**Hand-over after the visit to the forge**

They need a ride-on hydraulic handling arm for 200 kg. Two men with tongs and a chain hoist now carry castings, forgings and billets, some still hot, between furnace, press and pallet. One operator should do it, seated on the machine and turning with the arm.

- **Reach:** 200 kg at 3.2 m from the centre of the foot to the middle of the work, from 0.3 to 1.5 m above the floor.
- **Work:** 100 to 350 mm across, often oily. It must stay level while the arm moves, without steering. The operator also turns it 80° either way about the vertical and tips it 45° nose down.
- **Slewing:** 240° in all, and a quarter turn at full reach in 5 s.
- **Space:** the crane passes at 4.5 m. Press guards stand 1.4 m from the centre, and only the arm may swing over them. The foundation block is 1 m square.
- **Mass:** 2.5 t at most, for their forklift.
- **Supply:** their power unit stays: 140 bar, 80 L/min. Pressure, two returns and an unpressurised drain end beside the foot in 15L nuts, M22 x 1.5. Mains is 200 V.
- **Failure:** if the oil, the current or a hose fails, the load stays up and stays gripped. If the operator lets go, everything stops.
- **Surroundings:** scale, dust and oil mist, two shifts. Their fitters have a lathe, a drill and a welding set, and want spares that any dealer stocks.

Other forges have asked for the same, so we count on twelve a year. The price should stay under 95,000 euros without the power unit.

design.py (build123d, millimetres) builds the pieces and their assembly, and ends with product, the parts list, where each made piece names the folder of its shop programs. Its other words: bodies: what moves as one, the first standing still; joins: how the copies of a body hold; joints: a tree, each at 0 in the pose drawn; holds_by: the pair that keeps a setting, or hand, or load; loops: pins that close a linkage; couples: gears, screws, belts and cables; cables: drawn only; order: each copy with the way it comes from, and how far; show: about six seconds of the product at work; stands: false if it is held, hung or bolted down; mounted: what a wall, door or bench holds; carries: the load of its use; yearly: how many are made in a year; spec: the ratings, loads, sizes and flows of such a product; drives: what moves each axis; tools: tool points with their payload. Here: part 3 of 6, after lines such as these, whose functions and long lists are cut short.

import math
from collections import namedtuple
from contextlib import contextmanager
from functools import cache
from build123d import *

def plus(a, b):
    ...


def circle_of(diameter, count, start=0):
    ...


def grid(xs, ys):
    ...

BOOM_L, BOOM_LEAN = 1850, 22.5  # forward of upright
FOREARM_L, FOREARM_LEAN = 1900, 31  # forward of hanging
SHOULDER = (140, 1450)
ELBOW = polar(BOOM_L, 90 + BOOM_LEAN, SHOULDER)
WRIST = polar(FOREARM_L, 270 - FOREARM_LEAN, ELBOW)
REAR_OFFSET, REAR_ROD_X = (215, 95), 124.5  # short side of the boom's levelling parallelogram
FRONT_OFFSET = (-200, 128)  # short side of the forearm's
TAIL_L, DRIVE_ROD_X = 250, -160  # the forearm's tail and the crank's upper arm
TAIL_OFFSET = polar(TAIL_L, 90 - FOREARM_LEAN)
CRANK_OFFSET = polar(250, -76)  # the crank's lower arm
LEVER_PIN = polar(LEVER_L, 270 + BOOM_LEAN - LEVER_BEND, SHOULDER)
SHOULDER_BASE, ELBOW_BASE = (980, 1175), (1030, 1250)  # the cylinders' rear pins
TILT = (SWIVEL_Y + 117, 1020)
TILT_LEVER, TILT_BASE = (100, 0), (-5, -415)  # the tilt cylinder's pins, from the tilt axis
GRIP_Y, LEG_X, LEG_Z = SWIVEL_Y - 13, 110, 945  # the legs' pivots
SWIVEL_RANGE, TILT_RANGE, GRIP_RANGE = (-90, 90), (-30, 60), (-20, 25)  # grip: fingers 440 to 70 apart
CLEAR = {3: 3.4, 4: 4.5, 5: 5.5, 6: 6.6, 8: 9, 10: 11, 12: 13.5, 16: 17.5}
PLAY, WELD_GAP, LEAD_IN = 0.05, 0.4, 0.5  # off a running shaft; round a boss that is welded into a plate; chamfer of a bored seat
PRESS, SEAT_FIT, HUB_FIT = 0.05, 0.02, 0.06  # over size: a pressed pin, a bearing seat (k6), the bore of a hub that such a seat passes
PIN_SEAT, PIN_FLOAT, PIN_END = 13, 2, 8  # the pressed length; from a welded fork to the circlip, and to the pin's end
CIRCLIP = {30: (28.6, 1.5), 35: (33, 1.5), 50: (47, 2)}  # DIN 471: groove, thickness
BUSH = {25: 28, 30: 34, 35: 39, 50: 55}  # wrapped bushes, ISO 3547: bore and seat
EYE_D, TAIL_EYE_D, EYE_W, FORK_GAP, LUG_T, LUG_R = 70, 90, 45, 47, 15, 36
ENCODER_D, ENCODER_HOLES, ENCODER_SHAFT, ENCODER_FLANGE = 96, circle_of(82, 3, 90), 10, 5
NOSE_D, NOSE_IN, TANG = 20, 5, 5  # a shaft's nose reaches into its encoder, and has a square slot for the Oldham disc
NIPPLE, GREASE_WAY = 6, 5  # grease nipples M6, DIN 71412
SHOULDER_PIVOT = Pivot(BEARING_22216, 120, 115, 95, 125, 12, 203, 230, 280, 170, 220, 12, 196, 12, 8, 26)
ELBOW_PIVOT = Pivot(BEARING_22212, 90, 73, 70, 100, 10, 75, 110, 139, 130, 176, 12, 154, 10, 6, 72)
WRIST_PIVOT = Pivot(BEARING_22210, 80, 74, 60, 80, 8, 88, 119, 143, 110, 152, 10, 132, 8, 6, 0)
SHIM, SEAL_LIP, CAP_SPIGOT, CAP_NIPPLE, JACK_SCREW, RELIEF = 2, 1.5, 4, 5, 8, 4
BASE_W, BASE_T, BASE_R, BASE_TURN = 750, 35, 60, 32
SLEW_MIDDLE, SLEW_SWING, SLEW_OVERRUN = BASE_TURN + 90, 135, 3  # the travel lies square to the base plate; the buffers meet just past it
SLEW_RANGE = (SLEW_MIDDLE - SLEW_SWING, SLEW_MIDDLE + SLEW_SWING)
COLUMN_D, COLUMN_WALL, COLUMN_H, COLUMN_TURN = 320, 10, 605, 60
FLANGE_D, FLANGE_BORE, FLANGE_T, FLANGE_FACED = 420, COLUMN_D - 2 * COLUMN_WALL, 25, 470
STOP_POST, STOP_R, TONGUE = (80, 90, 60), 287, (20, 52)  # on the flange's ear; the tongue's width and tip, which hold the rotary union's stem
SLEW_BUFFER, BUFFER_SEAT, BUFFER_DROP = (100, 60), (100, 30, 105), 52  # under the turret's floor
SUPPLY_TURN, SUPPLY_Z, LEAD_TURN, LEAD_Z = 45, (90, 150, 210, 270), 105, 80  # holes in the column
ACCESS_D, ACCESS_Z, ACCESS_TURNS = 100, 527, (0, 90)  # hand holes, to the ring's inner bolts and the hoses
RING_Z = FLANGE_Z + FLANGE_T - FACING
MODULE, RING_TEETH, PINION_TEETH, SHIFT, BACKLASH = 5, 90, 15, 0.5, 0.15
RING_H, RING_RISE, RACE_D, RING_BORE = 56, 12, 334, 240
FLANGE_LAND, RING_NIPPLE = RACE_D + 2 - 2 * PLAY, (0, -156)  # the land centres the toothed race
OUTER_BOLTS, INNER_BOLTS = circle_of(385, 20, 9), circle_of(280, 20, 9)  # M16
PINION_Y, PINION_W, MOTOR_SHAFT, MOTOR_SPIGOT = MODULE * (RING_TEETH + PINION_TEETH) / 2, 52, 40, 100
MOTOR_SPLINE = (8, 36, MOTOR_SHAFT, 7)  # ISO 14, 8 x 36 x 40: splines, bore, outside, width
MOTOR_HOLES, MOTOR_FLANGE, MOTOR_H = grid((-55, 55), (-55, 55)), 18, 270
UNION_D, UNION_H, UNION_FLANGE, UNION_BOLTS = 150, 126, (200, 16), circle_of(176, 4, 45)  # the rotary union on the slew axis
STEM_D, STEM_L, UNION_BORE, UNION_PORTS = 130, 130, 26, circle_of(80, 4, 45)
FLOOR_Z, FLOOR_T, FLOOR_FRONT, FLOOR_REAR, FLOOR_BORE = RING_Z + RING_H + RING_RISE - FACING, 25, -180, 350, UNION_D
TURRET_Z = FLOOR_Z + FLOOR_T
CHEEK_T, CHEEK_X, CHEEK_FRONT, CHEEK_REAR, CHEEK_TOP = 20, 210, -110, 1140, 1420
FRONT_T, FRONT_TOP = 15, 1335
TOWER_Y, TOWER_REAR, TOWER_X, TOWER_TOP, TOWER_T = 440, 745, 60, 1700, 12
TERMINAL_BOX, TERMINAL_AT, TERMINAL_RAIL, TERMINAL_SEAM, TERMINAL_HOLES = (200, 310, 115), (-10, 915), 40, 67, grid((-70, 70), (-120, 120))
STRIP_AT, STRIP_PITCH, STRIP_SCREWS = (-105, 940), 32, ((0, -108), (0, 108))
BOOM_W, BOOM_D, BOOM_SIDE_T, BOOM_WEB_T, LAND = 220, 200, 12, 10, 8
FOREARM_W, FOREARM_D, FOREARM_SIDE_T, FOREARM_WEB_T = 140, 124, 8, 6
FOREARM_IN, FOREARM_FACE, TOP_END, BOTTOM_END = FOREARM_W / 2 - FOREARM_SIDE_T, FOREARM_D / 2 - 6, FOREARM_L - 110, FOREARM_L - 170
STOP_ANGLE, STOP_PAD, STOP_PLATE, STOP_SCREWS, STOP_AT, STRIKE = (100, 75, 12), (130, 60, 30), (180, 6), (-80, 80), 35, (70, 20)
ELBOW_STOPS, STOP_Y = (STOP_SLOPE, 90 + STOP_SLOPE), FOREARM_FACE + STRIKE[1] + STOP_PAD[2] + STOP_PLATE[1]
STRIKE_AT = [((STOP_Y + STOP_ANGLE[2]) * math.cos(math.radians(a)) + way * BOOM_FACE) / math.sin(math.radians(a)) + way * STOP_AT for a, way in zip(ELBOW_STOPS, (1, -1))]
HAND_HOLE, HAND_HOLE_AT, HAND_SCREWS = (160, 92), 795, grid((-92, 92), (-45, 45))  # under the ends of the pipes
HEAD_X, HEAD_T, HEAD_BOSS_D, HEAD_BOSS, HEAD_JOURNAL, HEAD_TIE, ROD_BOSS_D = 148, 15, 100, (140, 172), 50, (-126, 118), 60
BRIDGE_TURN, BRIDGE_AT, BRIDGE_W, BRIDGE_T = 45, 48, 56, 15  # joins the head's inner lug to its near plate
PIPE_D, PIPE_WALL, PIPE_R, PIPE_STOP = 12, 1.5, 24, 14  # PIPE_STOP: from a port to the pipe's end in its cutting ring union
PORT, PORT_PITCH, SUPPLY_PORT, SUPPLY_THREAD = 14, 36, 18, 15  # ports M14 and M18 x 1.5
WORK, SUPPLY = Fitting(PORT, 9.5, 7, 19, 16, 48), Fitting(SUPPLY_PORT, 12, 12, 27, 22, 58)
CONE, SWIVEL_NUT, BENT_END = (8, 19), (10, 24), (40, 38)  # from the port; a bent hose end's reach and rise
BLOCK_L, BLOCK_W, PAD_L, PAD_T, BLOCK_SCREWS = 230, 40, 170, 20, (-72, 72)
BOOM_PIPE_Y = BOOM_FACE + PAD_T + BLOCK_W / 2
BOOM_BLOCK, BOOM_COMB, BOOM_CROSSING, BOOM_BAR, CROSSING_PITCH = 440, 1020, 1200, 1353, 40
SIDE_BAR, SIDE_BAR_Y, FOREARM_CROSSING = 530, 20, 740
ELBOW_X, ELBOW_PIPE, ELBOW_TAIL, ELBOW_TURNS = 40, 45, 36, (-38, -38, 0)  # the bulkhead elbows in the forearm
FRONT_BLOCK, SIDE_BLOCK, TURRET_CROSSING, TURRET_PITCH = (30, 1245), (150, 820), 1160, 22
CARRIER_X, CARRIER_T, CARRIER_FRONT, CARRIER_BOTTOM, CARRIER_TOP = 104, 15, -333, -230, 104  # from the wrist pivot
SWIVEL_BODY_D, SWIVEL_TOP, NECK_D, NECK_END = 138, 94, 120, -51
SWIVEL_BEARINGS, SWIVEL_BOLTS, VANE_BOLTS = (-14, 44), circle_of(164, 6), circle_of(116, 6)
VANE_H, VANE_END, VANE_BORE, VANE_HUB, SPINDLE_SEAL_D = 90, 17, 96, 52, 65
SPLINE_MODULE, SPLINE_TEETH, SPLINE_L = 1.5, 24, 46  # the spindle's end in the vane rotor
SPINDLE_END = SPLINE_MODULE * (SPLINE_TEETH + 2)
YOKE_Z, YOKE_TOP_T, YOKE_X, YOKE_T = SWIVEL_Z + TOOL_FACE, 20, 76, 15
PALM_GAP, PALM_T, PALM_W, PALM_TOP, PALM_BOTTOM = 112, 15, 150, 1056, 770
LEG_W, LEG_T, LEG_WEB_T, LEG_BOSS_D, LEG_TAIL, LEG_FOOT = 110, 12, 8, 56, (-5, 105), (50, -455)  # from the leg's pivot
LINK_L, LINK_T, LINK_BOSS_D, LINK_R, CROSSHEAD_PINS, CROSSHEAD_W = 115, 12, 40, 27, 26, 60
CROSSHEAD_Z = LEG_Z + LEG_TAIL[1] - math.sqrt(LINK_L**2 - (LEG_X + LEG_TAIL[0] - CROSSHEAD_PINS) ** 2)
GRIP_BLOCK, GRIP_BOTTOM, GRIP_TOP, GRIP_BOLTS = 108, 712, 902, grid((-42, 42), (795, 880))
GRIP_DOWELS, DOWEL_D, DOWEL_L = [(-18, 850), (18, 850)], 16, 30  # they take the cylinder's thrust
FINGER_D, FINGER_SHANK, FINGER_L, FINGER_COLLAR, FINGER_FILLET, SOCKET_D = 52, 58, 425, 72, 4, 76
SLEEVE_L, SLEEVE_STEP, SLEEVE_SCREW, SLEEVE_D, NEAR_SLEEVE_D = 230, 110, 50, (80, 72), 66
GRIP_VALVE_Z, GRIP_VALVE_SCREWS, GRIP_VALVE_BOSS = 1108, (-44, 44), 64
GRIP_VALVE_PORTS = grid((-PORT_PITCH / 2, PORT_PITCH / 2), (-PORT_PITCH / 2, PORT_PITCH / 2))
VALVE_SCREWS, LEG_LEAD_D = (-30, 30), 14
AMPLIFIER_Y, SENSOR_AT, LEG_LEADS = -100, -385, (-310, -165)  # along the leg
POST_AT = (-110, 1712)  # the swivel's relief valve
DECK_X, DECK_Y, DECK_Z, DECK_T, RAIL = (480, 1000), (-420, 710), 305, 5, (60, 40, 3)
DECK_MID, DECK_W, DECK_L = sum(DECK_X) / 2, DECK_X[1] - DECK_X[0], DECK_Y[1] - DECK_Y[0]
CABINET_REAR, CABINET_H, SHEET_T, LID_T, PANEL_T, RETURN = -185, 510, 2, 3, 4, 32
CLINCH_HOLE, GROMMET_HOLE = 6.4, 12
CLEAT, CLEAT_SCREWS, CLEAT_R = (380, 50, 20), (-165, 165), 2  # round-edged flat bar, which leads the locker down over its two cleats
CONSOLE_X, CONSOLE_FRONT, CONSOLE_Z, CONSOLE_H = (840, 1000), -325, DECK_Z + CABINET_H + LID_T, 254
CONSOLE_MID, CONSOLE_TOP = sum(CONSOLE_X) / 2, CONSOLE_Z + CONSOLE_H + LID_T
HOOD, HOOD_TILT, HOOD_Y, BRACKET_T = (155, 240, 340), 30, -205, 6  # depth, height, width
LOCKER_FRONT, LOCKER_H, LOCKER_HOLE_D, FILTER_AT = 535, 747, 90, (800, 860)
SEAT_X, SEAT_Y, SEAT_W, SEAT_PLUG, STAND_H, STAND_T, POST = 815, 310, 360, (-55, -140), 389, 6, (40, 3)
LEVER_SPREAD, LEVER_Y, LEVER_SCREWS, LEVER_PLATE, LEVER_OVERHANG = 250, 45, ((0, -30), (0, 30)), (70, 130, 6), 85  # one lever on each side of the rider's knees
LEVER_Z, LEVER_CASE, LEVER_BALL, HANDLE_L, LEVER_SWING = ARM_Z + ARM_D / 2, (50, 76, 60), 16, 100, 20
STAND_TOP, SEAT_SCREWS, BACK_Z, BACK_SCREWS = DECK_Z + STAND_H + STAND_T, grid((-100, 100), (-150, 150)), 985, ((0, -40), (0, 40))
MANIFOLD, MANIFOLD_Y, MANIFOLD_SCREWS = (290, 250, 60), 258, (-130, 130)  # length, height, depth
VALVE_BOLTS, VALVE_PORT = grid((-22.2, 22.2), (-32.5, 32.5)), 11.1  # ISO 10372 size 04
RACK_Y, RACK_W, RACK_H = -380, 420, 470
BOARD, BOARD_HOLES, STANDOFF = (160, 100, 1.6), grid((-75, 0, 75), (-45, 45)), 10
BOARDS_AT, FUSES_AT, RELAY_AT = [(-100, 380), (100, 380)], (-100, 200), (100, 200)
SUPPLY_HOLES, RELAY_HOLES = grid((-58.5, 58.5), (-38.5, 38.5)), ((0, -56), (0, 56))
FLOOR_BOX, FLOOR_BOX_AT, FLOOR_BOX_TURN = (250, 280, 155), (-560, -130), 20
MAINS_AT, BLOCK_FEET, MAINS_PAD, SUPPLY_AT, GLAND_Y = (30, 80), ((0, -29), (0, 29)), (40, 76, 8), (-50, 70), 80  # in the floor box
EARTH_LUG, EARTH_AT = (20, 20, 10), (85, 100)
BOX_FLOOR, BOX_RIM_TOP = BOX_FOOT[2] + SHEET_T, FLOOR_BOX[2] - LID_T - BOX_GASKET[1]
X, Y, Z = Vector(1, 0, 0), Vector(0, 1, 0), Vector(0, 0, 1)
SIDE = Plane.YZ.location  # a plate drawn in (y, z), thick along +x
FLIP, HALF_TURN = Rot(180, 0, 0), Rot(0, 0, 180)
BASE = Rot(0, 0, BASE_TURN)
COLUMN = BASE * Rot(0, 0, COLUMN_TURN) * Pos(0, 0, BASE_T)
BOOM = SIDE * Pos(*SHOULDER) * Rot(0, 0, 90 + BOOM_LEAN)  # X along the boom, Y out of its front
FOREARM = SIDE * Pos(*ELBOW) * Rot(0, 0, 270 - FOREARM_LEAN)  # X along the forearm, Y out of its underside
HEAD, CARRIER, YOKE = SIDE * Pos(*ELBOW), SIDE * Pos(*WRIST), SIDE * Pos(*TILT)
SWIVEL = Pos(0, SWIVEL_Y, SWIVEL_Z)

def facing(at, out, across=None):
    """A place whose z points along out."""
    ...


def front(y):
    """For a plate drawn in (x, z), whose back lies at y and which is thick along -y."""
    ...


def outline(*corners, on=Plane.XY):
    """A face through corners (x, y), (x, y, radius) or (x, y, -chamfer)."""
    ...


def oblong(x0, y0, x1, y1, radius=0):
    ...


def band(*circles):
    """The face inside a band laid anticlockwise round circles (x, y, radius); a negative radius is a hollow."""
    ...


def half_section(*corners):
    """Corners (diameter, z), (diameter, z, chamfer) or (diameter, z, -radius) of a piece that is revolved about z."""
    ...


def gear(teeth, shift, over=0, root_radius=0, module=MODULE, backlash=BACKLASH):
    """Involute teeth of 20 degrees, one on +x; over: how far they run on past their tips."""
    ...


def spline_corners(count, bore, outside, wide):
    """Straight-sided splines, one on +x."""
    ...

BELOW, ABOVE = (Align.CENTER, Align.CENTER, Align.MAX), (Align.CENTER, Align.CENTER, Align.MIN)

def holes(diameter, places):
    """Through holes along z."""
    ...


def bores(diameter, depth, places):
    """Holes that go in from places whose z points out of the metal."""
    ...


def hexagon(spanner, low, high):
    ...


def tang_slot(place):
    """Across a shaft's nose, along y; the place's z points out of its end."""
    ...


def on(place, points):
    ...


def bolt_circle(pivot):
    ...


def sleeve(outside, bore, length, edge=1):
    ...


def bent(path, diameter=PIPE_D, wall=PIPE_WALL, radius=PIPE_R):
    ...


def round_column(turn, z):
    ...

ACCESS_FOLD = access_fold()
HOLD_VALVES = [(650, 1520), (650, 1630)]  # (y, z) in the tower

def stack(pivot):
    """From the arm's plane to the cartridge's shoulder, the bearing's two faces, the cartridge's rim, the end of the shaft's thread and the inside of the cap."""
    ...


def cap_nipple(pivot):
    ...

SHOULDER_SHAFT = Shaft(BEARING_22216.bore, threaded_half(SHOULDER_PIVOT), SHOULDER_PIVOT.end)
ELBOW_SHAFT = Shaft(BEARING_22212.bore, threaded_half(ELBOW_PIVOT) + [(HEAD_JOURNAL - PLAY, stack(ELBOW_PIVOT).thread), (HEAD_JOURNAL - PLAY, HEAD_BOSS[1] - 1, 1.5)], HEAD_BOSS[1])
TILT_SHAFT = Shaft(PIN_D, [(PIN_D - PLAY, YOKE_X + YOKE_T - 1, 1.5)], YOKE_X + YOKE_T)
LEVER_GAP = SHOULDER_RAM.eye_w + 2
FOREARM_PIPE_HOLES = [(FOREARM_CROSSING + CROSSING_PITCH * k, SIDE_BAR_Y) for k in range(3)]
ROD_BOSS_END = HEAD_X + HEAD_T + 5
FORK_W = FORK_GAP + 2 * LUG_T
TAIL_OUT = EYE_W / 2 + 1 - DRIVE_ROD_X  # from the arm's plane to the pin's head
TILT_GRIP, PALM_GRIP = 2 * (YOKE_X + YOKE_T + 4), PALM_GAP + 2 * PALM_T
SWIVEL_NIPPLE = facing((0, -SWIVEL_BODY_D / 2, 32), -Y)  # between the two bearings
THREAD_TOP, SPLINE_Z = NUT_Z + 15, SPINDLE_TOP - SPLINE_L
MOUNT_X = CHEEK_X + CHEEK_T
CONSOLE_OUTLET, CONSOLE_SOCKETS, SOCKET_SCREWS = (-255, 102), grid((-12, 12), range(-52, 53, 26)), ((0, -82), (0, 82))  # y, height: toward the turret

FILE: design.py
@cache
def circlip(diameter):
    groove, thick = CIRCLIP[diameter]
    with BuildPart() as ring:
        with BuildSketch():
            with Locations((0, 0.8)):
                Circle(groove / 2 + 3.2)
            with Locations((-5.2, -groove / 2 - 2), (5.2, -groove / 2 - 2)):
                Circle(3.2)
                Circle(1.25, mode=Mode.SUBTRACT)
            Circle(groove / 2, mode=Mode.SUBTRACT)
            Rectangle(5, groove, align=(Align.CENTER, Align.MAX), mode=Mode.SUBTRACT)
        extrude(amount=thick)
    return ring.part


def ram_eye(ram, x, way):
    with BuildPart() as eye:
        extrude(Pos(0, 0, -ram.eye_w / 2) * band((x, 0, min(ram.pin, ram.neck)), *[(x + way * (ram.neck + 1), way * y * 0.7 * ram.pin, 0) for y in (-1, 1)]), ram.eye_w, dir=Z)
        holes(BUSH[ram.pin], [(x, 0)])
    return eye.part


def ram_ports(ram):
    return [facing((x, ram.tube / 2 + (ram.block or 10), 0), Y) for x in (ram.neck + ram.base + 4, ram.closed - ram.neck - 16 - ram.gland)]


def ram_barrel(ram):
    """Along x from its rear pin, which lies along z; the ports face +y."""
    nose, floor = ram.closed - ram.neck - 12, ram.neck + ram.base
    with BuildPart() as barrel:
        with Locations(*ram_ports(ram)):
            Cylinder(13, 14, align=BELOW)
        if ram.block:
            rear, ahead = [port.position.X for port in ram_ports(ram)]
            extrude(oblong(rear - 18, ram.bore / 2, ahead + 18, ram.tube / 2 + ram.block, 2), 18, both=True)
        revolve(outline((ram.neck, 0), (ram.neck, ram.tube / 2, -2), (nose, ram.tube / 2, -2), (nose, ram.rod / 2 + PLAY), (nose - ram.gland, ram.rod / 2 + PLAY),
                        (nose - ram.gland, ram.bore / 2), (floor, ram.bore / 2), (floor, 0)), Axis.X)
        bores(PORT, 12, ram_ports(ram))
        bores(8, 20 + ram.block, ram_ports(ram))
        add(ram_eye(ram, 0, 1))
    return barrel.part


def ram_rod(ram):
    """As it lies in the closed cylinder."""
    floor, piston, end = ram.neck + ram.base, ram.bore / 2 - PLAY, ram.closed - ram.neck
    with BuildPart() as rod:
        revolve(outline((floor, 0), (floor, piston, -1), (floor + ram.piston, piston, -1), (floor + ram.piston, ram.rod / 2), (end, ram.rod / 2), (end, 0)), Axis.X)
        add(ram_eye(ram, ram.closed, -1))
    return rod.part


GRIP_PISTON, GRIP_STROKE = GRIP_BOTTOM + 20 - GRIP_RANGE[0], GRIP_RANGE[1] - GRIP_RANGE[0]
GRIP_PORTS = [facing((x, PALM_GAP / 2, GRIP_BOTTOM + 22), Y) for x in (-43, 43)]


def make_grip_barrel():
    with BuildPart() as block:
        extrude(Pos(0, 0, GRIP_BOTTOM) * oblong(-GRIP_BLOCK / 2, -PALM_GAP / 2, GRIP_BLOCK / 2, PALM_GAP / 2, 4), GRIP_TOP - GRIP_BOTTOM, dir=Z)
        bores(45 + 2 * PLAY, GRIP_TOP - GRIP_PISTON, [Pos(0, 0, GRIP_TOP)])
        bores(80, GRIP_STROKE + 45, [Pos(0, 0, GRIP_BOTTOM + 20 + GRIP_STROKE + 45)])
        bores(10, 20, [facing((x, way * PALM_GAP / 2, z), Y * way) for way in (-1, 1) for x, z in GRIP_BOLTS])
        bores(DOWEL_D - SEAT_FIT, DOWEL_L / 2, [facing((x, way * PALM_GAP / 2, z), Y * way) for way in (-1, 1) for x, z in GRIP_DOWELS])
        bores(PORT, 13, GRIP_PORTS)
        with BuildSketch(Plane(front(-PALM_GAP / 2) * Pos(0, GRIP_BOTTOM + 26))):  # the pilot-operated check valves' cartridge
            RegularPolygon(13, 6)
        extrude(amount=8)
    return block.part


def make_dowel():
    """ISO 2338."""
    with BuildPart() as dowel:
        revolve(half_section((0, 0), (DOWEL_D, 0, 1.6), (DOWEL_D, DOWEL_L, 1.6), (0, DOWEL_L)), Axis.Z)
    return dowel.part


def make_grip_rod():
    top = CROSSHEAD_Z - 28
    with BuildPart() as rod:
        revolve(half_section((0, GRIP_PISTON), (80 - 2 * PLAY, GRIP_PISTON, 1), (80 - 2 * PLAY, GRIP_PISTON + 45, 1), (45, GRIP_PISTON + 45), (45, top, 1), (16, top), (16, top + 24, 0.6), (0, top + 24)), Axis.Z)
    return rod.part


def make_ring_gear():
    """The slewing ring's fixed race."""
    with BuildPart() as race:
        extrude(gear(RING_TEETH, -SHIFT), RING_H, dir=Z)
        revolve(half_section((0, 0), (RACE_D + 2, 0), (RACE_D + 2, 23), (RACE_D + 22, 33), (RACE_D + 2, 43), (RACE_D + 2, RING_H), (0, RING_H)), Axis.Z, mode=Mode.SUBTRACT)
        bores(16, 36, on(FLIP, OUTER_BOLTS))
    return race.part


def make_ring_race():
    """Its turning race, with the track of crossed rollers."""
    with BuildPart() as race:
        revolve(half_section((RING_BORE, 8, 1), (RACE_D, 8, 1), (RACE_D, 22.1), (RACE_D + 21.8, 33), (RACE_D, 43.9), (RACE_D, RING_H + RING_RISE, 1), (RING_BORE, RING_H + RING_RISE, 1)), Axis.Z)
        holes(CLEAR[16], INNER_BOLTS)
        bores(26, 20, on(Pos(0, 0, 8) * FLIP, INNER_BOLTS))
        bores(GREASE_WAY, RING_H + RING_RISE - 30, [Pos(*RING_NIPPLE, RING_H + RING_RISE)])
        bores(GREASE_WAY - 1, 25, [facing((0, -RACE_D / 2 - 12, 33), -Y)])
    return race.part


PINION_Z = RING_Z + 2
MOTOR_PORTS = [facing((x, 62, 120), Y) for x in (-18, 18)] + [facing((0, way * 65, 215), Y * way) for way in (1, -1)]  # two ways, the brake's release, the case drain


def make_slew_motor():
    """Orbital motor with its brake; the flange seats on z = 0."""
    with BuildPart() as body:
        extrude(oblong(-70, -70, 70, 70, 12), MOTOR_FLANGE, dir=Z)
        revolve(half_section((0, -20), (MOTOR_SPIGOT - PLAY, -20, 1), (MOTOR_SPIGOT - PLAY, 0), (104, 0), (104, 60), (116, 66), (116, 175), (130, 180), (130, MOTOR_H, 4), (0, MOTOR_H)), Axis.Z)
        extrude(Pos(0, 0, 95) * oblong(-36, 0, 36, 62, 4), 50, dir=Z)
        holes(MOTOR_SHAFT + 0.1, [(0, 0)])
        bores(90, 80, [Pos(0, 0, 160)])
        bores(110, 30, [Pos(0, 0, 240)])
        holes(CLEAR[12], MOTOR_HOLES)
        bores(PORT, 11, MOTOR_PORTS[:2])
        bores(PORT, 9.9, MOTOR_PORTS[2:])
        bores(5, 10, on(Pos(0, 0, MOTOR_H), ENCODER_HOLES))
    return body.part


def make_slew_motor_shaft():
    low, (count, bore, outside, wide) = PINION_Z + 1 - TURRET_Z, MOTOR_SPLINE
    collar = low + PINION_W - 1
    with BuildPart() as rotor:
        revolve(half_section((0, collar), (50, collar), (50, -21), (MOTOR_SHAFT, -21), (MOTOR_SHAFT, 80.1), (80, 80.1), (80, 159.9), (MOTOR_SHAFT, 159.9), (MOTOR_SHAFT, 220), (108, 220), (108, 230),
                             (MOTOR_SHAFT, 230), (MOTOR_SHAFT, MOTOR_H - 1), (NOSE_D, MOTOR_H - 1), (NOSE_D, MOTOR_H + NOSE_IN, 0.5), (0, MOTOR_H + NOSE_IN)), Axis.Z)
        extrude(outline(*spline_corners(count, bore - PLAY, outside - 0.2, wide - PLAY), on=Plane.XY.offset(low)), PINION_W - 1, dir=Z)
        bores(10, 24, [facing((0, 0, low), -Z)])
        tang_slot(Pos(0, 0, MOTOR_H + NOSE_IN))
    return rotor.part


UNION_IN, UNION_OUT = on(Pos(0, 0, -STEM_L) * FLIP, UNION_PORTS), on(Pos(0, 0, UNION_H), UNION_PORTS)  # the second on top is the drain
STEM_JOURNAL, STEM_COLLAR = 100, (116, 80, 96)


def make_union_housing():
    """It turns with the turret; the flange seats on z = 0."""
    (flange, thick), (collar, low, high) = UNION_FLANGE, STEM_COLLAR
    with BuildPart() as housing:
        revolve(half_section((STEM_JOURNAL + 0.1, -FLOOR_T), (UNION_D - 1, -FLOOR_T, 1), (UNION_D - 1, 0), (flange, 0), (flange, thick, 1), (UNION_D, thick), (UNION_D, UNION_H, 3), (UNION_BORE, UNION_H, 2),
                             (UNION_BORE, high + 0.1), (collar + 1, high + 0.1), (collar + 1, low - 0.1), (STEM_JOURNAL + 0.1, low - 0.1)), Axis.Z)
        holes(CLEAR[10], UNION_BOLTS)
        bores(SUPPLY_PORT, SUPPLY_THREAD, UNION_OUT[:1] + UNION_OUT[2:])
        bores(PORT, 11, UNION_OUT[1:2])
    return housing.part


def make_union_stem():
    """It stands still: its slot drops over the top flange's tongue."""
    (collar, low, high), (wide, tip) = STEM_COLLAR, TONGUE
    with BuildPart() as stem:
        revolve(half_section((UNION_BORE, -STEM_L, 2), (STEM_D, -STEM_L, 2), (STEM_D, -FLOOR_T - 1), (STEM_JOURNAL, -FLOOR_T - 1), (STEM_JOURNAL, low), (collar, low), (collar, high), (UNION_BORE, high)), Axis.Z)
        extrude(Pos(0, 0, -STEM_L) * oblong(tip - 1, -wide / 2 - 0.2, STEM_D, wide / 2 + 0.2), 46, dir=Z, mode=Mode.SUBTRACT)
        bores(SUPPLY_PORT, SUPPLY_THREAD, UNION_IN)
    return stem.part


VANE_PORTS = [facing((x, -64, z), -Y) for x, z in ((-10, 28), (10, 62))]


def make_vane_housing():
    with BuildPart() as housing:
        Cylinder(SWIVEL_BODY_D / 2 - 0.5, VANE_H, align=ABOVE)
        bores(VANE_BORE, VANE_H - 2 * VANE_END, [Pos(0, 0, VANE_H - VANE_END)])
        extrude(oblong(-6, -VANE_BORE / 2 - 2, 6, -10), VANE_H, dir=Z)  # the divider
        holes(VANE_HUB + 0.1, [(0, 0)])
        extrude(oblong(-40, -80, 40, -64), VANE_H, dir=Z, mode=Mode.SUBTRACT)  # the port face
        holes(CLEAR[8], VANE_BOLTS)
        bores(PORT, 11, VANE_PORTS)
        bores(6, 22, VANE_PORTS)
        bores(5, 10, on(Pos(0, 0, VANE_H), ENCODER_HOLES))
    return housing.part


def make_vane_rotor():
    with BuildPart() as rotor:
        extrude(Pos(0, 0, VANE_END + PLAY) * oblong(-6, 0, 6, VANE_BORE / 2 - 0.5), VANE_H - 2 * VANE_END - 2 * PLAY, dir=Z)
        Cylinder(VANE_HUB / 2, VANE_H - 1, align=ABOVE)
        Cylinder(NOSE_D / 2, VANE_H + NOSE_IN, align=ABOVE)
        bores(SPINDLE_END + 1, SPLINE_Z - SWIVEL_TOP + 1, [FLIP])
        bores(SPLINE_MODULE * (SPLINE_TEETH - 1.6), 60, [FLIP])
        extrude(gear(SPLINE_TEETH, 0, 0.3, module=SPLINE_MODULE, backlash=-PLAY), 60, dir=Z, mode=Mode.SUBTRACT)
        tang_slot(Pos(0, 0, VANE_H + NOSE_IN))
    return rotor.part


@cache
def lock_nut(b):
    """DIN 981."""
    with BuildPart() as nut:
        revolve(half_section((b.bore, 0), (b.nut_d, 0, 3), (b.nut_d, b.nut, 1), (b.bore, b.nut)), Axis.Z)
        with PolarLocations(b.nut_d / 2, 4):
            Box(5, 6, 3 * b.nut, mode=Mode.SUBTRACT)
    return nut.part


ENCODER_PLUG, DISC = facing((0, -62, 28), -Y), (NOSE_IN + 0.1, NOSE_IN + 9.5)


def make_encoder():
    with BuildPart() as body:
        with Locations(ENCODER_PLUG):  # keyed plug M12
            Cylinder(7.5, 36, align=BELOW)
        revolve(half_section((NOSE_D + 4, 0), (ENCODER_D, 0), (ENCODER_D, ENCODER_FLANGE), (58, ENCODER_FLANGE), (58, 42, 2), (0, 42), (0, 23.1), (46, 23.1), (46, 20), (10.1, 20),
                             (10.1, DISC[1] + 1.5), (NOSE_D + 4, DISC[1] + 1.5)), Axis.Z)
        holes(CLEAR[5], ENCODER_HOLES)
    return body.part


def make_encoder_shaft():
    with BuildPart() as rotor:
        revolve(half_section((0, DISC[1] + 0.1), (ENCODER_SHAFT, DISC[1] + 0.1), (ENCODER_SHAFT, 20.1), (42, 20.1), (42, 23), (0, 23)), Axis.Z)
        with Locations((0, 0, DISC[1] + 0.1)):  # the tang, along x
            Box(NOSE_D - 2, TANG - SEAT_FIT, TANG - 1, align=BELOW)
    return rotor.part


def make_encoder_coupling():
    """An Oldham disc: its tang lies in the shaft's slot, and the encoder's tang across it."""
    low, high = DISC
    with BuildPart() as disc:
        revolve(half_section((0, low), (NOSE_D, low), (NOSE_D, high, 0.5), (0, high)), Axis.Z)
        with Locations((0, 0, low)):
            Box(TANG - SEAT_FIT, NOSE_D - 2, TANG - 1, align=BELOW)
        tang_slot(Pos(0, 0, high) * Rot(0, 0, 90))
    return disc.part


FITTING_L = WORK.length


@cache
def adapter(sizes):
    """Its hexagon seats on z = 0."""
    with BuildPart() as body:
        revolve(half_section((0, -sizes.stud), (sizes.port, -sizes.stud, 0.6), (sizes.port, 0), (sizes.cone, CONE[0]), (sizes.cone, CONE[1], 0.6), (0, CONE[1])), Axis.Z)
        hexagon(sizes.spanner, 0, CONE[0])
        holes(sizes.bore, [(0, 0)])
    return body.part


def swivel_nut(sizes):
    hexagon(sizes.spanner, *SWIVEL_NUT)
    bores(sizes.cone, CONE[1], [FLIP])


def hose_end(sizes, ferrule):
    """Drawn as it sits on its adapter. The nut turns on the nipple; they are drawn as one"""
    neck = SWIVEL_NUT[1] + 2
    with BuildPart() as end:
        revolve(half_section((0, CONE[1]), (sizes.cone - 3, CONE[1]), (sizes.cone - 3, neck), (ferrule, neck, 1), (ferrule, sizes.length, 1), (0, sizes.length)), Axis.Z)
        swivel_nut(sizes)
        holes(sizes.bore, [(0, 0)])
    return end.part


def make_bent_hose_end():
    """The hose leaves along x."""
    reach, rise = BENT_END
    with BuildPart() as end:
        swivel_nut(WORK)
        revolve(Pos(0, 0, rise) * outline((reach - 22, 0), (reach - 22, 10, -1), (reach, 10, -1), (reach, 0)), Axis((0, 0, rise), X))
        path = [(0, 0, CONE[1]), (0, 0, rise), (reach, 0, rise)]
        add(bent(path, 12, 0, 12))
        add(bent(path, WORK.bore, 0, 12), mode=Mode.SUBTRACT)
    return end.part


def make_pipe_union():
    """A stud union for a 12 mm pipe; its body, cutting ring and nut are drawn as one"""
    with BuildPart() as union:
        revolve(half_section((0, -WORK.stud), (PORT, -WORK.stud, 0.6), (PORT, 0), (SUPPLY_PORT, 0), (SUPPLY_PORT, PIPE_STOP), (0, PIPE_STOP)), Axis.Z)
        hexagon(WORK.spanner, 0, 7)
        hexagon(22, PIPE_STOP - 2, PIPE_STOP + 13)
        bores(PIPE_D, 13, [Pos(0, 0, PIPE_STOP + 13)])
        holes(WORK.bore, [(0, 0)])
    return union.part


ELBOW_WALL = FOREARM_IN - ELBOW_X


def make_pipe_elbow():
    """A bulkhead elbow: its shank goes up z through the wall, and the hose leaves along x."""
    with BuildPart() as elbow:
        extrude(Pos(0, 0, -9) * oblong(-9, -9, 9, 9, 2), ELBOW_WALL + 1, dir=Z)
        hexagon(22, ELBOW_WALL - 8, ELBOW_WALL)
        revolve(half_section((0, ELBOW_WALL), (SUPPLY_PORT, ELBOW_WALL), (SUPPLY_PORT, ELBOW_PIPE + 7, 0.6), (0, ELBOW_PIPE + 7)), Axis.Z)
        revolve(outline((0, 0), (0, 7), (14, 7), (14, 10, -1), (ELBOW_TAIL, 10, -1), (ELBOW_TAIL, 0)), Axis.X)
        bores(PIPE_D + 0.1, 7, [Pos(0, 0, ELBOW_PIPE + 7)])
        bores(7, ELBOW_PIPE + 3.5, [Pos(0, 0, ELBOW_PIPE)])
        bores(6.8, ELBOW_TAIL, [facing((ELBOW_TAIL, 0, 0), X)])
    return elbow.part


def make_pipe_nut():
    """With its cutting ring; the pipe's end lies at z = 0."""
    with BuildPart() as nut:
        hexagon(22, -1, 14)
        holes(PIPE_D, [(0, 0)])
        bores(SUPPLY_PORT, 8, [FLIP * Pos(0, 0, 1)])
    return nut.part


def thin_nut(size, spanner, high):
    with BuildPart() as nut:
        hexagon(spanner, 0, high)
        holes(size, [(0, 0)])
    return nut.part


def make_screw_plug():
    with BuildPart() as plug:
        revolve(half_section((0, -12), (SUPPLY_PORT, -12, 0.6), (SUPPLY_PORT, 0), (23, 0), (23, 4, 1), (0, 4)), Axis.Z)
        with BuildSketch(Plane.XY.offset(4)):
            RegularPolygon(4, 6, major_radius=False)
        extrude(amount=-7.5, mode=Mode.SUBTRACT)
    return plug.part


BULKHEAD = SUPPLY._replace(port=SUPPLY.cone, stud=38)  # a bulkhead union, put through the column from inside


def make_anchor():
    """A bonded anchor M24 with its washer and nut, drawn as one and only above the floor"""
    with BuildPart() as anchor:
        revolve(half_section((0, -BASE_T), (24, -BASE_T), (24, 0), (44, 0), (44, 4), (24, 4), (24, 32, 2), (0, 32)), Axis.Z)
        hexagon(36, 4, 25)
    return anchor.part


def buffer(diameter, high, stud, length):
    with BuildPart() as body:
        revolve(half_section((0, -length), (stud, -length, 0.6), (stud, 0), (diameter, 0), (diameter, high, diameter / 10), (0, high)), Axis.Z)
    return body.part


def make_stop_pad():
    (long, wide, high), (plate, thick) = STOP_PAD, STOP_PLATE
    with BuildPart() as pad:
        Box(plate, wide, thick, align=ABOVE)
        extrude(oblong(-long / 2, -wide / 2, long / 2, wide / 2, 6), thick + high, dir=Z)
        holes(CLEAR[8], [(x, 0) for x in STOP_SCREWS])
    return pad.part


HOLD_VALVE = (100, 70, 50)
HOLD_PORTS = [facing((way * HOLD_VALVE[0] / 2, y, HOLD_VALVE[2] / 2), X * way) for way in (-1, 1) for y in (-PORT_PITCH / 2, PORT_PITCH / 2)]


def make_holding_valve():
    """A line-mounted block with two cartridges; it seats on z = 0."""
    with BuildPart() as block:
        Box(*HOLD_VALVE, align=ABOVE)
        with BuildSketch(Plane.XY.offset(HOLD_VALVE[2])):
            with Locations((-22, 0), (22, 0)):
                RegularPolygon(12, 6)
        extrude(amount=10)
        bores(8, 16, on(FLIP, [(x, 0) for x in VALVE_SCREWS]))
        bores(PORT, 11, HOLD_PORTS)
    return block.part


GRIP_VALVE_FACE = FLIP * Pos(0, 0, PALM_T)


def make_grip_valve():
    half = GRIP_VALVE_BOSS / 2
    with BuildPart() as block:
        extrude(oblong(-54, -half - 2, 54, half + 2, 6), 85, dir=Z)
        extrude(oblong(-half, -half, half, half, 8), PALM_T, dir=-Z)
        bores(8, 16, on(FLIP, [(x, 0) for x in GRIP_VALVE_SCREWS]))
        bores(PORT, 11, on(GRIP_VALVE_FACE, GRIP_VALVE_PORTS))
    return block.part


def rubber_bush(hole, bore, wall, rim, high):
    """It is pushed into a thick wall, which lies below z = 0."""
    with BuildPart() as ring:
        revolve(half_section((bore, -wall), (hole + 0.4, -wall, 1), (hole + 0.4, 0), (rim, 0), (rim, high, min(high / 3, 3)), (bore, high)), Axis.Z)
    return ring.part


def make_servo_valve():
    with BuildPart() as valve:
        extrude(oblong(-38, -42, 38, 42, 5), 30, dir=Z)
        extrude(Pos(0, 0, 30) * outline((-36, -22, 6), (36, -22, 6), (22, 22, 8), (-22, 22, 8)), 45, dir=Z)  # the torque motor
        holes(CLEAR[8], VALVE_BOLTS)
        bores(8, 12, on(FLIP, circle_of(2 * VALVE_PORT, 4)))
    return valve.part


FILTER_PORTS = [facing((-50, y, z), -X) for y, z in grid((-24, 24), (31, 79))]  # two outlets, the inlet, the brake's release


def make_filter():
    """Head with the shut-off valve, and bowl; it seats on z = 0, the bowl hangs along -y."""
    with BuildPart() as unit:
        Box(100, 80, 110, align=ABOVE)
        with Locations(facing((0, -40, 55), -Y)):
            Cylinder(44, 220, align=ABOVE)
        fillet(unit.edges().sort_by(Axis.Y)[0], 20)
        bores(8, 16, on(FLIP, [(x, 0) for x in VALVE_SCREWS]))
        bores(SUPPLY_PORT, SUPPLY_THREAD, FILTER_PORTS[:3])
        bores(PORT, 11, FILTER_PORTS[3:])
    return unit.part


def make_terminal_box():
    wide, high, deep = TERMINAL_BOX
    with BuildPart() as box:
        extrude(oblong(-wide / 2, -high / 2, wide / 2, high / 2, 6), deep - 2, dir=Z)
        extrude(Pos(0, 0, 2) * oblong(2 - wide / 2, 2 - high / 2, wide / 2 - 2, high / 2 - 2, 4), deep, dir=Z, mode=Mode.SUBTRACT)
        with Locations(*grid((9 - wide / 2, wide / 2 - 9), (0,))):
            Box(16, 16, deep - 2, align=ABOVE)
        bores(5, 12, [Pos(x, 0, deep - 2) for x in (9 - wide / 2, wide / 2 - 9)])
        holes(CLEAR[6], TERMINAL_HOLES)
        holes(60, [(0, 0)])
        with Locations((0, 0, TERMINAL_RAIL)):
            Box(wide - 20, 70, 40, align=ABOVE)
        bores(12, 2, [facing((0, -high / 2, 60), -Y)])
        with Locations(*[(way * wide / 2, TERMINAL_SEAM, 0) for way in (-1, 1)]):  # the seam of the gland section
            Box(2, 3, deep, align=ABOVE, mode=Mode.SUBTRACT)
    return box.part


def make_terminal_lid():
    wide, high, _ = TERMINAL_BOX
    with BuildPart() as lid:
        extrude(oblong(-wide / 2, -high / 2, wide / 2, high / 2, 6), 2, dir=Z)
        holes(CLEAR[5], [(9 - wide / 2, 0), (wide / 2 - 9, 0)])
    return lid.part


STRIP_SOCKETS = [STRIP_PITCH * (k - 2.5) for k in range(6)]


def make_socket_strip():
    with BuildPart() as strip:
        extrude(oblong(-18, -118, 18, 118, 4), 5, dir=Z)
        extrude(oblong(-15, -98, 15, 98, 3), 36, dir=Z)
        holes(CLEAR[6], STRIP_SCREWS)
    return strip.part


def make_grip_amplifier():
    with BuildPart() as unit:
        extrude(oblong(-38, -30, 38, 30, 5), 35, dir=Z)
        holes(CLEAR[5], [(-25, 0), (25, 0)])
    return unit.part


def make_grip_sensor():
    with BuildPart() as sensor:  # M12 x 1; its shoulder seats on z = 0
        revolve(half_section((0, -30), (12, -30, 0.6), (12, 0), (16, 0), (16, 4, 1), (0, 4)), Axis.Z)
    return sensor.part


def make_socket_plate():
    with BuildPart() as plate:
        extrude(oblong(-32, -92, 32, 92, 4), 3, dir=Z)
        with Locations(*CONSOLE_SOCKETS):
            Cylinder(10, 24, align=ABOVE)
        holes(CLEAR[5], SOCKET_SCREWS)
    return plate.part


def make_cushion():
    with BuildPart() as seat:
        extrude(Pos(0, 0, 12) * oblong(-SEAT_W / 2, -SEAT_W / 2, SEAT_W / 2, SEAT_W / 2, 70), 88, dir=Z)
        fillet(seat.edges().group_by(Axis.Z)[-1], 32)
        fillet(seat.edges().group_by(Axis.Z)[0], 10)
        with Locations(*SEAT_SCREWS):
            Cylinder(14, 13, align=ABOVE)
        with Locations((SEAT_PLUG[0], SEAT_PLUG[1] + 15, 1)):  # the seat switch's socket
            Box(20, 30, 12, align=ABOVE)
        bores(8, 18, on(FLIP, SEAT_SCREWS))
    return seat.part


def make_backrest():
    with BuildPart() as pad:
        extrude(outline((-175, -110, 60), (175, -110, 60), (175, 95, 70), (0, 118, 500), (-175, 95, 70)), 55, dir=Z)
        fillet(pad.edges().group_by(Axis.Z)[-1], 28)
        bores(8, 18, on(FLIP, BACK_SCREWS))
    return pad.part


def make_lever_case():
    with BuildPart() as body:  # under its plate, which lies on z = 0
        Box(*LEVER_CASE, align=BELOW)
        bores(36, LEVER_BALL - 6, [Pos()])
        with Locations((0, 0, -LEVER_BALL)):
            Sphere(12 + PLAY, mode=Mode.SUBTRACT)
        bores(5, 12, on(Pos(), LEVER_SCREWS))
    return body.part


def make_lever_handle():
    with BuildPart() as handle:
        revolve(outline((0, -LEVER_BALL), (5, -LEVER_BALL), (5, 20), (13, 26, 4), (16, HANDLE_L, 12), (0, HANDLE_L), on=Plane.XZ), Axis.Z)
        with Locations((0, 0, -LEVER_BALL)):
            Sphere(12)
    return handle.part


def push_button(head):
    with BuildPart() as button:
        revolve(half_section((0, -14), (22, -14, 0.6), (22, 0), (29.5, 0), (29.5, 11), (20, 11), (20, 18), (head, 18), (head, 34, 4), (0, 34)), Axis.Z)
    return button.part


def make_contact_block():
    with BuildPart() as block:
        Box(30, 42, 45, align=BELOW)
        bores(22, 14, [Pos()])
    return block.part


def make_power_supply():
    with BuildPart() as unit:
        Box(159, 97, 30, align=ABOVE)
        extrude(Pos(0, 0, 14) * oblong(62, -45, 80, 45), 20, dir=Z, mode=Mode.SUBTRACT)  # the terminals' step
        bores(3, 3, on(FLIP, SUPPLY_HOLES))
    return unit.part

def make_safety_relay():
    with BuildPart() as unit:
        Box(45, 124, 4, align=ABOVE)
        Box(45, 99, 110, align=ABOVE)
        holes(CLEAR[4], RELAY_HOLES)
    return unit.part


def make_clinch_nut():
    with BuildPart() as nut:  # M5
        revolve(half_section((5, -0.9), (CLINCH_HOLE, -0.9), (CLINCH_HOLE, 0), (8.7, 0), (8.7, 2), (5, 2)), Axis.Z)
    return nut.part


def grommet(hole, bore, wall):
    """The wall lies below z = 0."""
    with BuildPart() as ring:
        revolve(half_section((bore, -wall - 2, 0.5), (hole + 2, -wall - 2, 1), (hole + 2, -wall), (hole, -wall), (hole, 0), (hole + 3, 0), (hole + 3, 2, 1), (bore, 2, 0.5)), Axis.Z)
    return ring.part


def make_cable_gland():
    """M25 x 1.5; the wall lies below z = 0."""
    with BuildPart() as gland:
        revolve(half_section((17, -8), (25, -8, 0.7), (25, 0), (25, 17), (28, 17), (28, 27, 4), (17, 27)), Axis.Z)
        for z, high in ((0, 6.5), (7.5, 10)):
            with BuildSketch(Plane.XY.offset(z)):
                RegularPolygon(14.5, 6, major_radius=False)
                Circle(8.5, mode=Mode.SUBTRACT)
            extrude(amount=high)
    return gland.part


def make_gland_nut():
    with BuildPart() as nut:
        with BuildSketch():
            RegularPolygon(15, 6, major_radius=False)
            Circle(12.5, mode=Mode.SUBTRACT)
        extrude(amount=3.5)
    return nut.part


def make_ring_terminal():
    """M5; the wire leaves along x."""
    with BuildPart() as terminal:
        extrude(band((0, 0, 4.75), (8, -1.7, 0), (8, 1.7, 0)), 0.8, dir=Z)
        holes(5.3, [(0, 0)])
        with Locations(facing((7.3, 0, 2), X)):
            Cylinder(2.45, 10.5, align=ABOVE)
    return terminal.part


def make_earth_washer():
    return sleeve(10, 5.3, 0.6, 0.1)  # its teeth are left off


def make_sealing_washer():
    return sleeve(7.5, 3.1, 1, 0.1)


def make_fuse_terminal():
    with BuildPart() as block:
        Box(40, 70, 6, align=ABOVE)
        Box(40, 44, 34, align=ABOVE)
        holes(CLEAR[4], BLOCK_FEET)
    return block.part


def make_standoff():
    with BuildPart() as post:
        with BuildSketch():
            RegularPolygon(2.75, 6, major_radius=False)
        extrude(amount=STANDOFF)
        Cylinder(1.5, 6, align=BELOW)
        bores(3, 7, [Pos(0, 0, STANDOFF)])
    return post.part


# ================================================================ where things stand
def at(piece, *places):
    """Copies of a piece; a place may be a list of places."""
    return [place * piece for group in places for place in (group if isinstance(group, list) else [group])]


def both(frame, x):
    """The near and the far side of the arm's plane, z pointing outward."""
    return [frame * Pos(0, 0, x), frame * FLIP * Pos(0, 0, x)]


def fork(frame, gap=FORK_GAP, thick=LUG_T):
    """Two plates with a gap between them."""
    return [frame * Pos(0, 0, gap / 2), frame * Pos(0, 0, -gap / 2 - thick)]


def each(frames, place):
    return [frame * place for frame in frames]


def spread(frames, points, z=0):
    return [frame * Pos(*p, z) for frame in frames for p in points]


def toward(start, end, x=0):
    """In the arm's plane, with X from start to end."""
    return SIDE * Pos(*start, x) * Rot(0, 0, math.degrees(math.atan2(end[1] - start[1], end[0] - start[0])))


def drawn_out(frame, ram, start, end):
    return frame * Pos(math.dist(start, end) - ram.closed, 0, 0)


def through(frame, grip):
    """A pin that comes from the far side."""
    return frame * Pos(0, 0, -grip / 2)


def clipped(pin_place, grip):
    return pin_place * Pos(0, 0, grip + PIN_FLOAT + 0.05)


PIVOTS = [(SHOULDER_PIVOT, SIDE * Pos(*SHOULDER)), (ELBOW_PIVOT, BOOM * Pos(BOOM_L, 0)), (WRIST_PIVOT, CARRIER)]
CARTRIDGES = [both(frame, p.seat) for p, frame in PIVOTS]
CAPS = [both(frame, stack(p).rim) for p, frame in PIVOTS]
CARTRIDGE_SCREWS = [spread(caps, bolt_circle(p), p.cap_t) for caps, (p, _) in zip(CAPS, PIVOTS)]
BEARINGS, LOCK_NUTS = [both(frame, stack(p).inner) for p, frame in PIVOTS], [both(frame, stack(p).outer) for p, frame in PIVOTS]
SHIMS = [[both(frame, x)[1] for x in (stack(p).step, stack(p).outer)] for p, frame in PIVOTS]
SEALS = [both(frame, p.mouth + SEAL_LIP) for p, frame in PIVOTS]
NIPPLES = [place for caps, (p, _) in zip(CAPS, PIVOTS) for place in each(caps, cap_nipple(p))] + [SWIVEL * SWIVEL_NIPPLE, Pos(*RING_NIPPLE, TURRET_Z)]
SLEEVES = [both(frame, p.hub) for p, frame in PIVOTS]
HUBS = [BOOM * Rot(0, 0, -90), FOREARM * Rot(0, 0, -60), FOREARM * Pos(FOREARM_L, 0) * Rot(0, 0, 90), YOKE * Rot(0, 0, -45)]
SWIVEL_CUPS = [SWIVEL * Pos(0, 0, SWIVEL_BEARINGS[0]) * FLIP, SWIVEL * Pos(0, 0, SWIVEL_BEARINGS[1])]

REAR_LOW, REAR_HIGH = plus(SHOULDER, REAR_OFFSET), plus(ELBOW, REAR_OFFSET)
FRONT_HIGH, FRONT_LOW = plus(ELBOW, FRONT_OFFSET), plus(WRIST, FRONT_OFFSET)
DRIVE_LOW, DRIVE_HIGH, CRANK_PIN = plus(SHOULDER, TAIL_OFFSET), plus(ELBOW, TAIL_OFFSET), plus(SHOULDER, CRANK_OFFSET)
TILT_HIGH, TILT_LOW = plus(TILT, TILT_LEVER), plus(TILT, TILT_BASE)
RODS = [(toward(REAR_LOW, REAR_HIGH, REAR_ROD_X), BOOM_L), (toward(DRIVE_LOW, DRIVE_HIGH, DRIVE_ROD_X), BOOM_L), (toward(FRONT_HIGH, FRONT_LOW), FOREARM_L)]
EYES = [place for frame, length in RODS for place in (frame, frame * Pos(length, 0) * HALF_TURN)]
ROD_EYES, TAIL_EYE = EYES[:3] + EYES[4:], EYES[3]
SHOULDER_BARREL, ELBOW_BARREL = toward(SHOULDER_BASE, LEVER_PIN) * FLIP, toward(ELBOW_BASE, CRANK_PIN, DRIVE_ROD_X) * FLIP
TILT_BARREL = toward(TILT_LOW, TILT_HIGH) * FLIP
RAM_EYES = [[barrel, barrel * Pos(math.dist(base, end), 0)] for barrel, base, end in
            ((SHOULDER_BARREL, SHOULDER_BASE, LEVER_PIN), (ELBOW_BARREL, ELBOW_BASE, CRANK_PIN), (TILT_BARREL, TILT_LOW, TILT_HIGH))]
CRANK = SIDE * Pos(*SHOULDER)
FORK_PINS = [through(SIDE * Pos(*p, x), FORK_W) for p, x in [(ELBOW_BASE, DRIVE_ROD_X), (CRANK_PIN, DRIVE_ROD_X), (DRIVE_LOW, DRIVE_ROD_X), (REAR_LOW, REAR_ROD_X), (REAR_HIGH, REAR_ROD_X), (FRONT_LOW, 0)]]
TAIL = FOREARM * Pos(-TAIL_L, 0) * HALF_TURN
HEAD_PIN, TAIL_PIN = through(SIDE * Pos(*FRONT_HIGH), 2 * ROD_BOSS_END), TAIL * Pos(0, 0, -TAIL_OUT)
LEVER_PIN_AT, BASE_PIN = through(SIDE * Pos(*LEVER_PIN), BOOM_W), through(SIDE * Pos(*SHOULDER_BASE) * FLIP, LEVER_GAP + 2 * CHEEK_T)
TILT_PINS = [through(SIDE * Pos(*p), TILT_GRIP) for p in (TILT_HIGH, TILT_LOW)]
BRIDGE = HEAD * Pos(*REAR_OFFSET, REAR_ROD_X) * Rot(0, 0, BRIDGE_TURN)
TIE_END = both(HEAD * Pos(*HEAD_TIE), HEAD_X + HEAD_T)[1]
STOP_FACES = [BOOM * Pos(BOOM_L, 0) * Rot(0, 0, 180 - angle) * Pos(along, STOP_Y) for angle, along in zip(ELBOW_STOPS, STRIKE_AT)]  # as the forearm lies when it meets them
STOP_ANGLES = [STOP_FACES[0] * Pos(STOP_ANGLE[0] - STOP_AT, 0) * Rot(0, 180, 0), STOP_FACES[1] * Pos(STOP_AT - STOP_ANGLE[1], 0) * Rot(0, 180, 0) * Rot(0, 0, 90)]
STOP_PADS = each(STOP_FACES, facing((0, 0, 0), -Y, Z))
BUFFER_TURN = BASE_TURN - SLEW_RANGE[0] + SLEW_OVERRUN
BUFFER_SEATS = [Rot(0, 0, turn) * facing((STOP_R, way * (STOP_POST[1] / 2 + SLEW_BUFFER[1]), FLOOR_Z), Y * way, -Z) for turn, way in ((BUFFER_TURN, 1), (180 - BUFFER_TURN, -1))]
SLEW_BUFFERS = each(BUFFER_SEATS, Pos(BUFFER_DROP, 0) * FLIP)
ACCESS_COVERS = [COLUMN * Rot(0, 0, turn) * Pos(0, 0, ACCESS_Z - ACCESS_FOLD.wide / 2) for turn in ACCESS_TURNS]
UNION, STEM = Pos(0, 0, TURRET_Z), BASE * Pos(0, 0, TURRET_Z)

MOTOR = Pos(0, PINION_Y, TURRET_Z)
PINION = Pos(0, PINION_Y, PINION_Z) * Rot(0, 0, -90)
VANE = SWIVEL * Pos(0, 0, SWIVEL_TOP)
ENCODERS = [MOTOR * Pos(0, 0, MOTOR_H), both(CRANK, SHOULDER_PIVOT.end)[1] * Rot(0, 0, -120), both(HEAD, HEAD_BOSS[1])[1] * Rot(0, 0, 240),
            VANE * Pos(0, 0, VANE_H), YOKE * Rot(0, 180, 0) * Pos(0, 0, YOKE_X + YOKE_T) * Rot(0, 0, -120)]
ENCODER_DRIVES = [MOTOR * Rot(0, 0, -90) * Pos(0, 0, MOTOR_H), both(HUBS[0], SHOULDER_SHAFT.encoder)[1], both(HUBS[1], ELBOW_SHAFT.encoder)[1],
                  ENCODERS[3], both(HUBS[3], TILT_SHAFT.encoder)[1]]  # turned as their shafts are
SHAFT_COVERS = [CRANK * Pos(0, 0, SHOULDER_PIVOT.end), HEAD * Pos(0, 0, HEAD_BOSS[1]), YOKE * Pos(0, 0, YOKE_X + YOKE_T)]

LEGS = [Pos(0, GRIP_Y, 0) * turn * front(0) * Pos(LEG_X, LEG_Z) for turn in (Pos(), HALF_TURN)]
LEG_PINS = [through(facing((way * LEG_X, GRIP_Y, LEG_Z), Y), PALM_GRIP) for way in (1, -1)]
LINK_TURN = math.degrees(math.atan2(CROSSHEAD_Z - LEG_Z - LEG_TAIL[1], CROSSHEAD_PINS - LEG_X - LEG_TAIL[0]))
LINKS = each(LEGS, Pos(*LEG_TAIL) * Rot(0, 0, LINK_TURN))
FINGERS = [facing((way * (LEG_X + LEG_FOOT[0]), GRIP_Y - LEG_W / 2 - 5, LEG_Z + LEG_FOOT[1]), -Y) for way in (1, -1)]
NEAR_SLEEVE, FINGER_SLEEVE = [finger * Pos(0, 0, FINGER_L + 20 - SLEEVE_L) * turn for finger, turn in zip(FINGERS, (Rot(0, 0, -90), HALF_TURN))]
GRIP_VALVE = front(GRIP_Y + PALM_GAP / 2) * Pos(0, GRIP_VALVE_Z)
AMPLIFIER = LEGS[0] * facing((LEG_FOOT[0] + 31, AMPLIFIER_Y, 0), X)
GRIP_SENSORS = each(LEGS, facing((LEG_FOOT[0] - 31, SENSOR_AT, 0), -X))

BLOCKS = [Pos(FRONT_BLOCK[0], CHEEK_FRONT - FRONT_T - BLOCK_W / 2, FRONT_BLOCK[1]) * HALF_TURN, facing((MOUNT_X + BLOCK_W / 2, *SIDE_BLOCK), -Z, Y), BOOM * facing((BOOM_BLOCK, BOOM_PIPE_Y, 0), -X, Z)]
CROSS_BAR, COMB = BOOM * facing((BOOM_BAR, BOOM_PIPE_Y, 0), X, -Z), BOOM * facing((BOOM_COMB, 0, 0), -X, Z)
SIDE_BARS = [FOREARM * facing((SIDE_BAR, SIDE_BAR_Y, 0), -X, Z * way) for way in (1, -1)]
PIPE_ELBOWS = [FOREARM * Pos(*hole, way * ELBOW_X) * Rot(0, 0, turn) * Rot(90 - 90 * way, 0, 0) for way in (1, -1) for hole, turn in zip(FOREARM_PIPE_HOLES, ELBOW_TURNS)]
BULKHEAD_NUTS, PIPE_NUTS = each(PIPE_ELBOWS, Pos(0, 0, ELBOW_WALL + FOREARM_SIDE_T)), each(PIPE_ELBOWS, Pos(0, 0, ELBOW_PIPE))
HAND_COVER = FOREARM * facing((HAND_HOLE_AT, FOREARM_FACE, 0), Y)
HOLDING = [facing((TOWER_X + TOWER_T, *p), X) for p in HOLD_VALVES] + [front(WRIST[0] + CARRIER_FRONT - FOREARM_SIDE_T) * Pos(*POST_AT)]
TERMINALS = facing((-MOUNT_X, *TERMINAL_AT), -X)
STRIP = front(CHEEK_FRONT - FRONT_T) * Pos(*STRIP_AT)
FLOOR_BOX_PLACE = Pos(*FLOOR_BOX_AT) * Rot(0, 0, FLOOR_BOX_TURN)
MAINS = FLOOR_BOX_PLACE * Pos(*MAINS_AT, BOX_FLOOR + MAINS_PAD[2])
POWER = FLOOR_BOX_PLACE * facing((SHEET_T - FLOOR_BOX[0] / 2, *SUPPLY_AT), X)
GLANDS = [FLOOR_BOX_PLACE * facing((way * FLOOR_BOX[0] / 2, GLAND_Y, LEAD_Z), X * way) for way in (-1, 1)]
EARTHS = [FLOOR_BOX_PLACE * facing((*EARTH_AT, z), Z * way, -Y) for z, way in ((BOX_FLOOR + EARTH_LUG[2], 1), (FLOOR_BOX[2] - LID_T - EARTH_LUG[2], -1))]  # tub and lid
LEAD_HOLE = COLUMN * round_column(LEAD_TURN, LEAD_Z - BASE_T)
COUPLINGS = [COLUMN * round_column(SUPPLY_TURN, z) for z in SUPPLY_Z]
COUPLING_SEAT = math.sqrt((FLANGE_BORE / 2) ** 2 - SUPPLY.spanner**2 / 3) - COLUMN_D / 2  # where the hexagon's corners meet the column's bore
COUPLING_OUT = each(COUPLINGS, Pos(0, 0, COUPLING_SEAT) * FLIP)

VALVE_FACE = front(MANIFOLD_Y) * Pos(SEAT_X, DECK_Z + STAND_H - MANIFOLD[1] / 2)
FILTER = front(DECK_Y[1] - SHEET_T) * Pos(*FILTER_AT)
HOOD_PLACE = SIDE * Pos(HOOD_Y, CONSOLE_TOP + BRACKET_T / 2, CONSOLE_MID) * Rot(0, 0, HOOD_TILT) * Pos(4, BRACKET_T / 2)
HOOD_PANEL = HOOD_PLACE * facing((HOOD[0], 0, 0), X, -Z)
SOCKET_PLATE = facing((CONSOLE_X[0], CONSOLE_OUTLET[0], CONSOLE_Z + CONSOLE_OUTLET[1]), -X, -Y)
LEVER_PLACES = [Pos(SEAT_X + way * LEVER_SPREAD, LEVER_Y, LEVER_Z) for way in (1, -1)]  # the rider's left and right
BOARDS, (FUSES, RELAY) = [[facing((DECK_MID + x, RACK_Y, DECK_Z + z), Y) for x, z in spots] for spots in (BOARDS_AT, (FUSES_AT, RELAY_AT))]

# cabinet and locker are each screwed to a cleat in front and one behind: the cleats' backs, and the faces that their screws bear on
CLEAT_BACKS = (DECK_Y[0] + SHEET_T + CLEAT[2], DECK_Y[1] - SHEET_T, CABINET_REAR, LOCKER_FRONT + SHEET_T + CLEAT[2])
CLEAT_FACES = ((DECK_Y[0], -Y), (DECK_Y[1], Y), (CABINET_REAR + PANEL_T, Y), (LOCKER_FRONT, -Y))
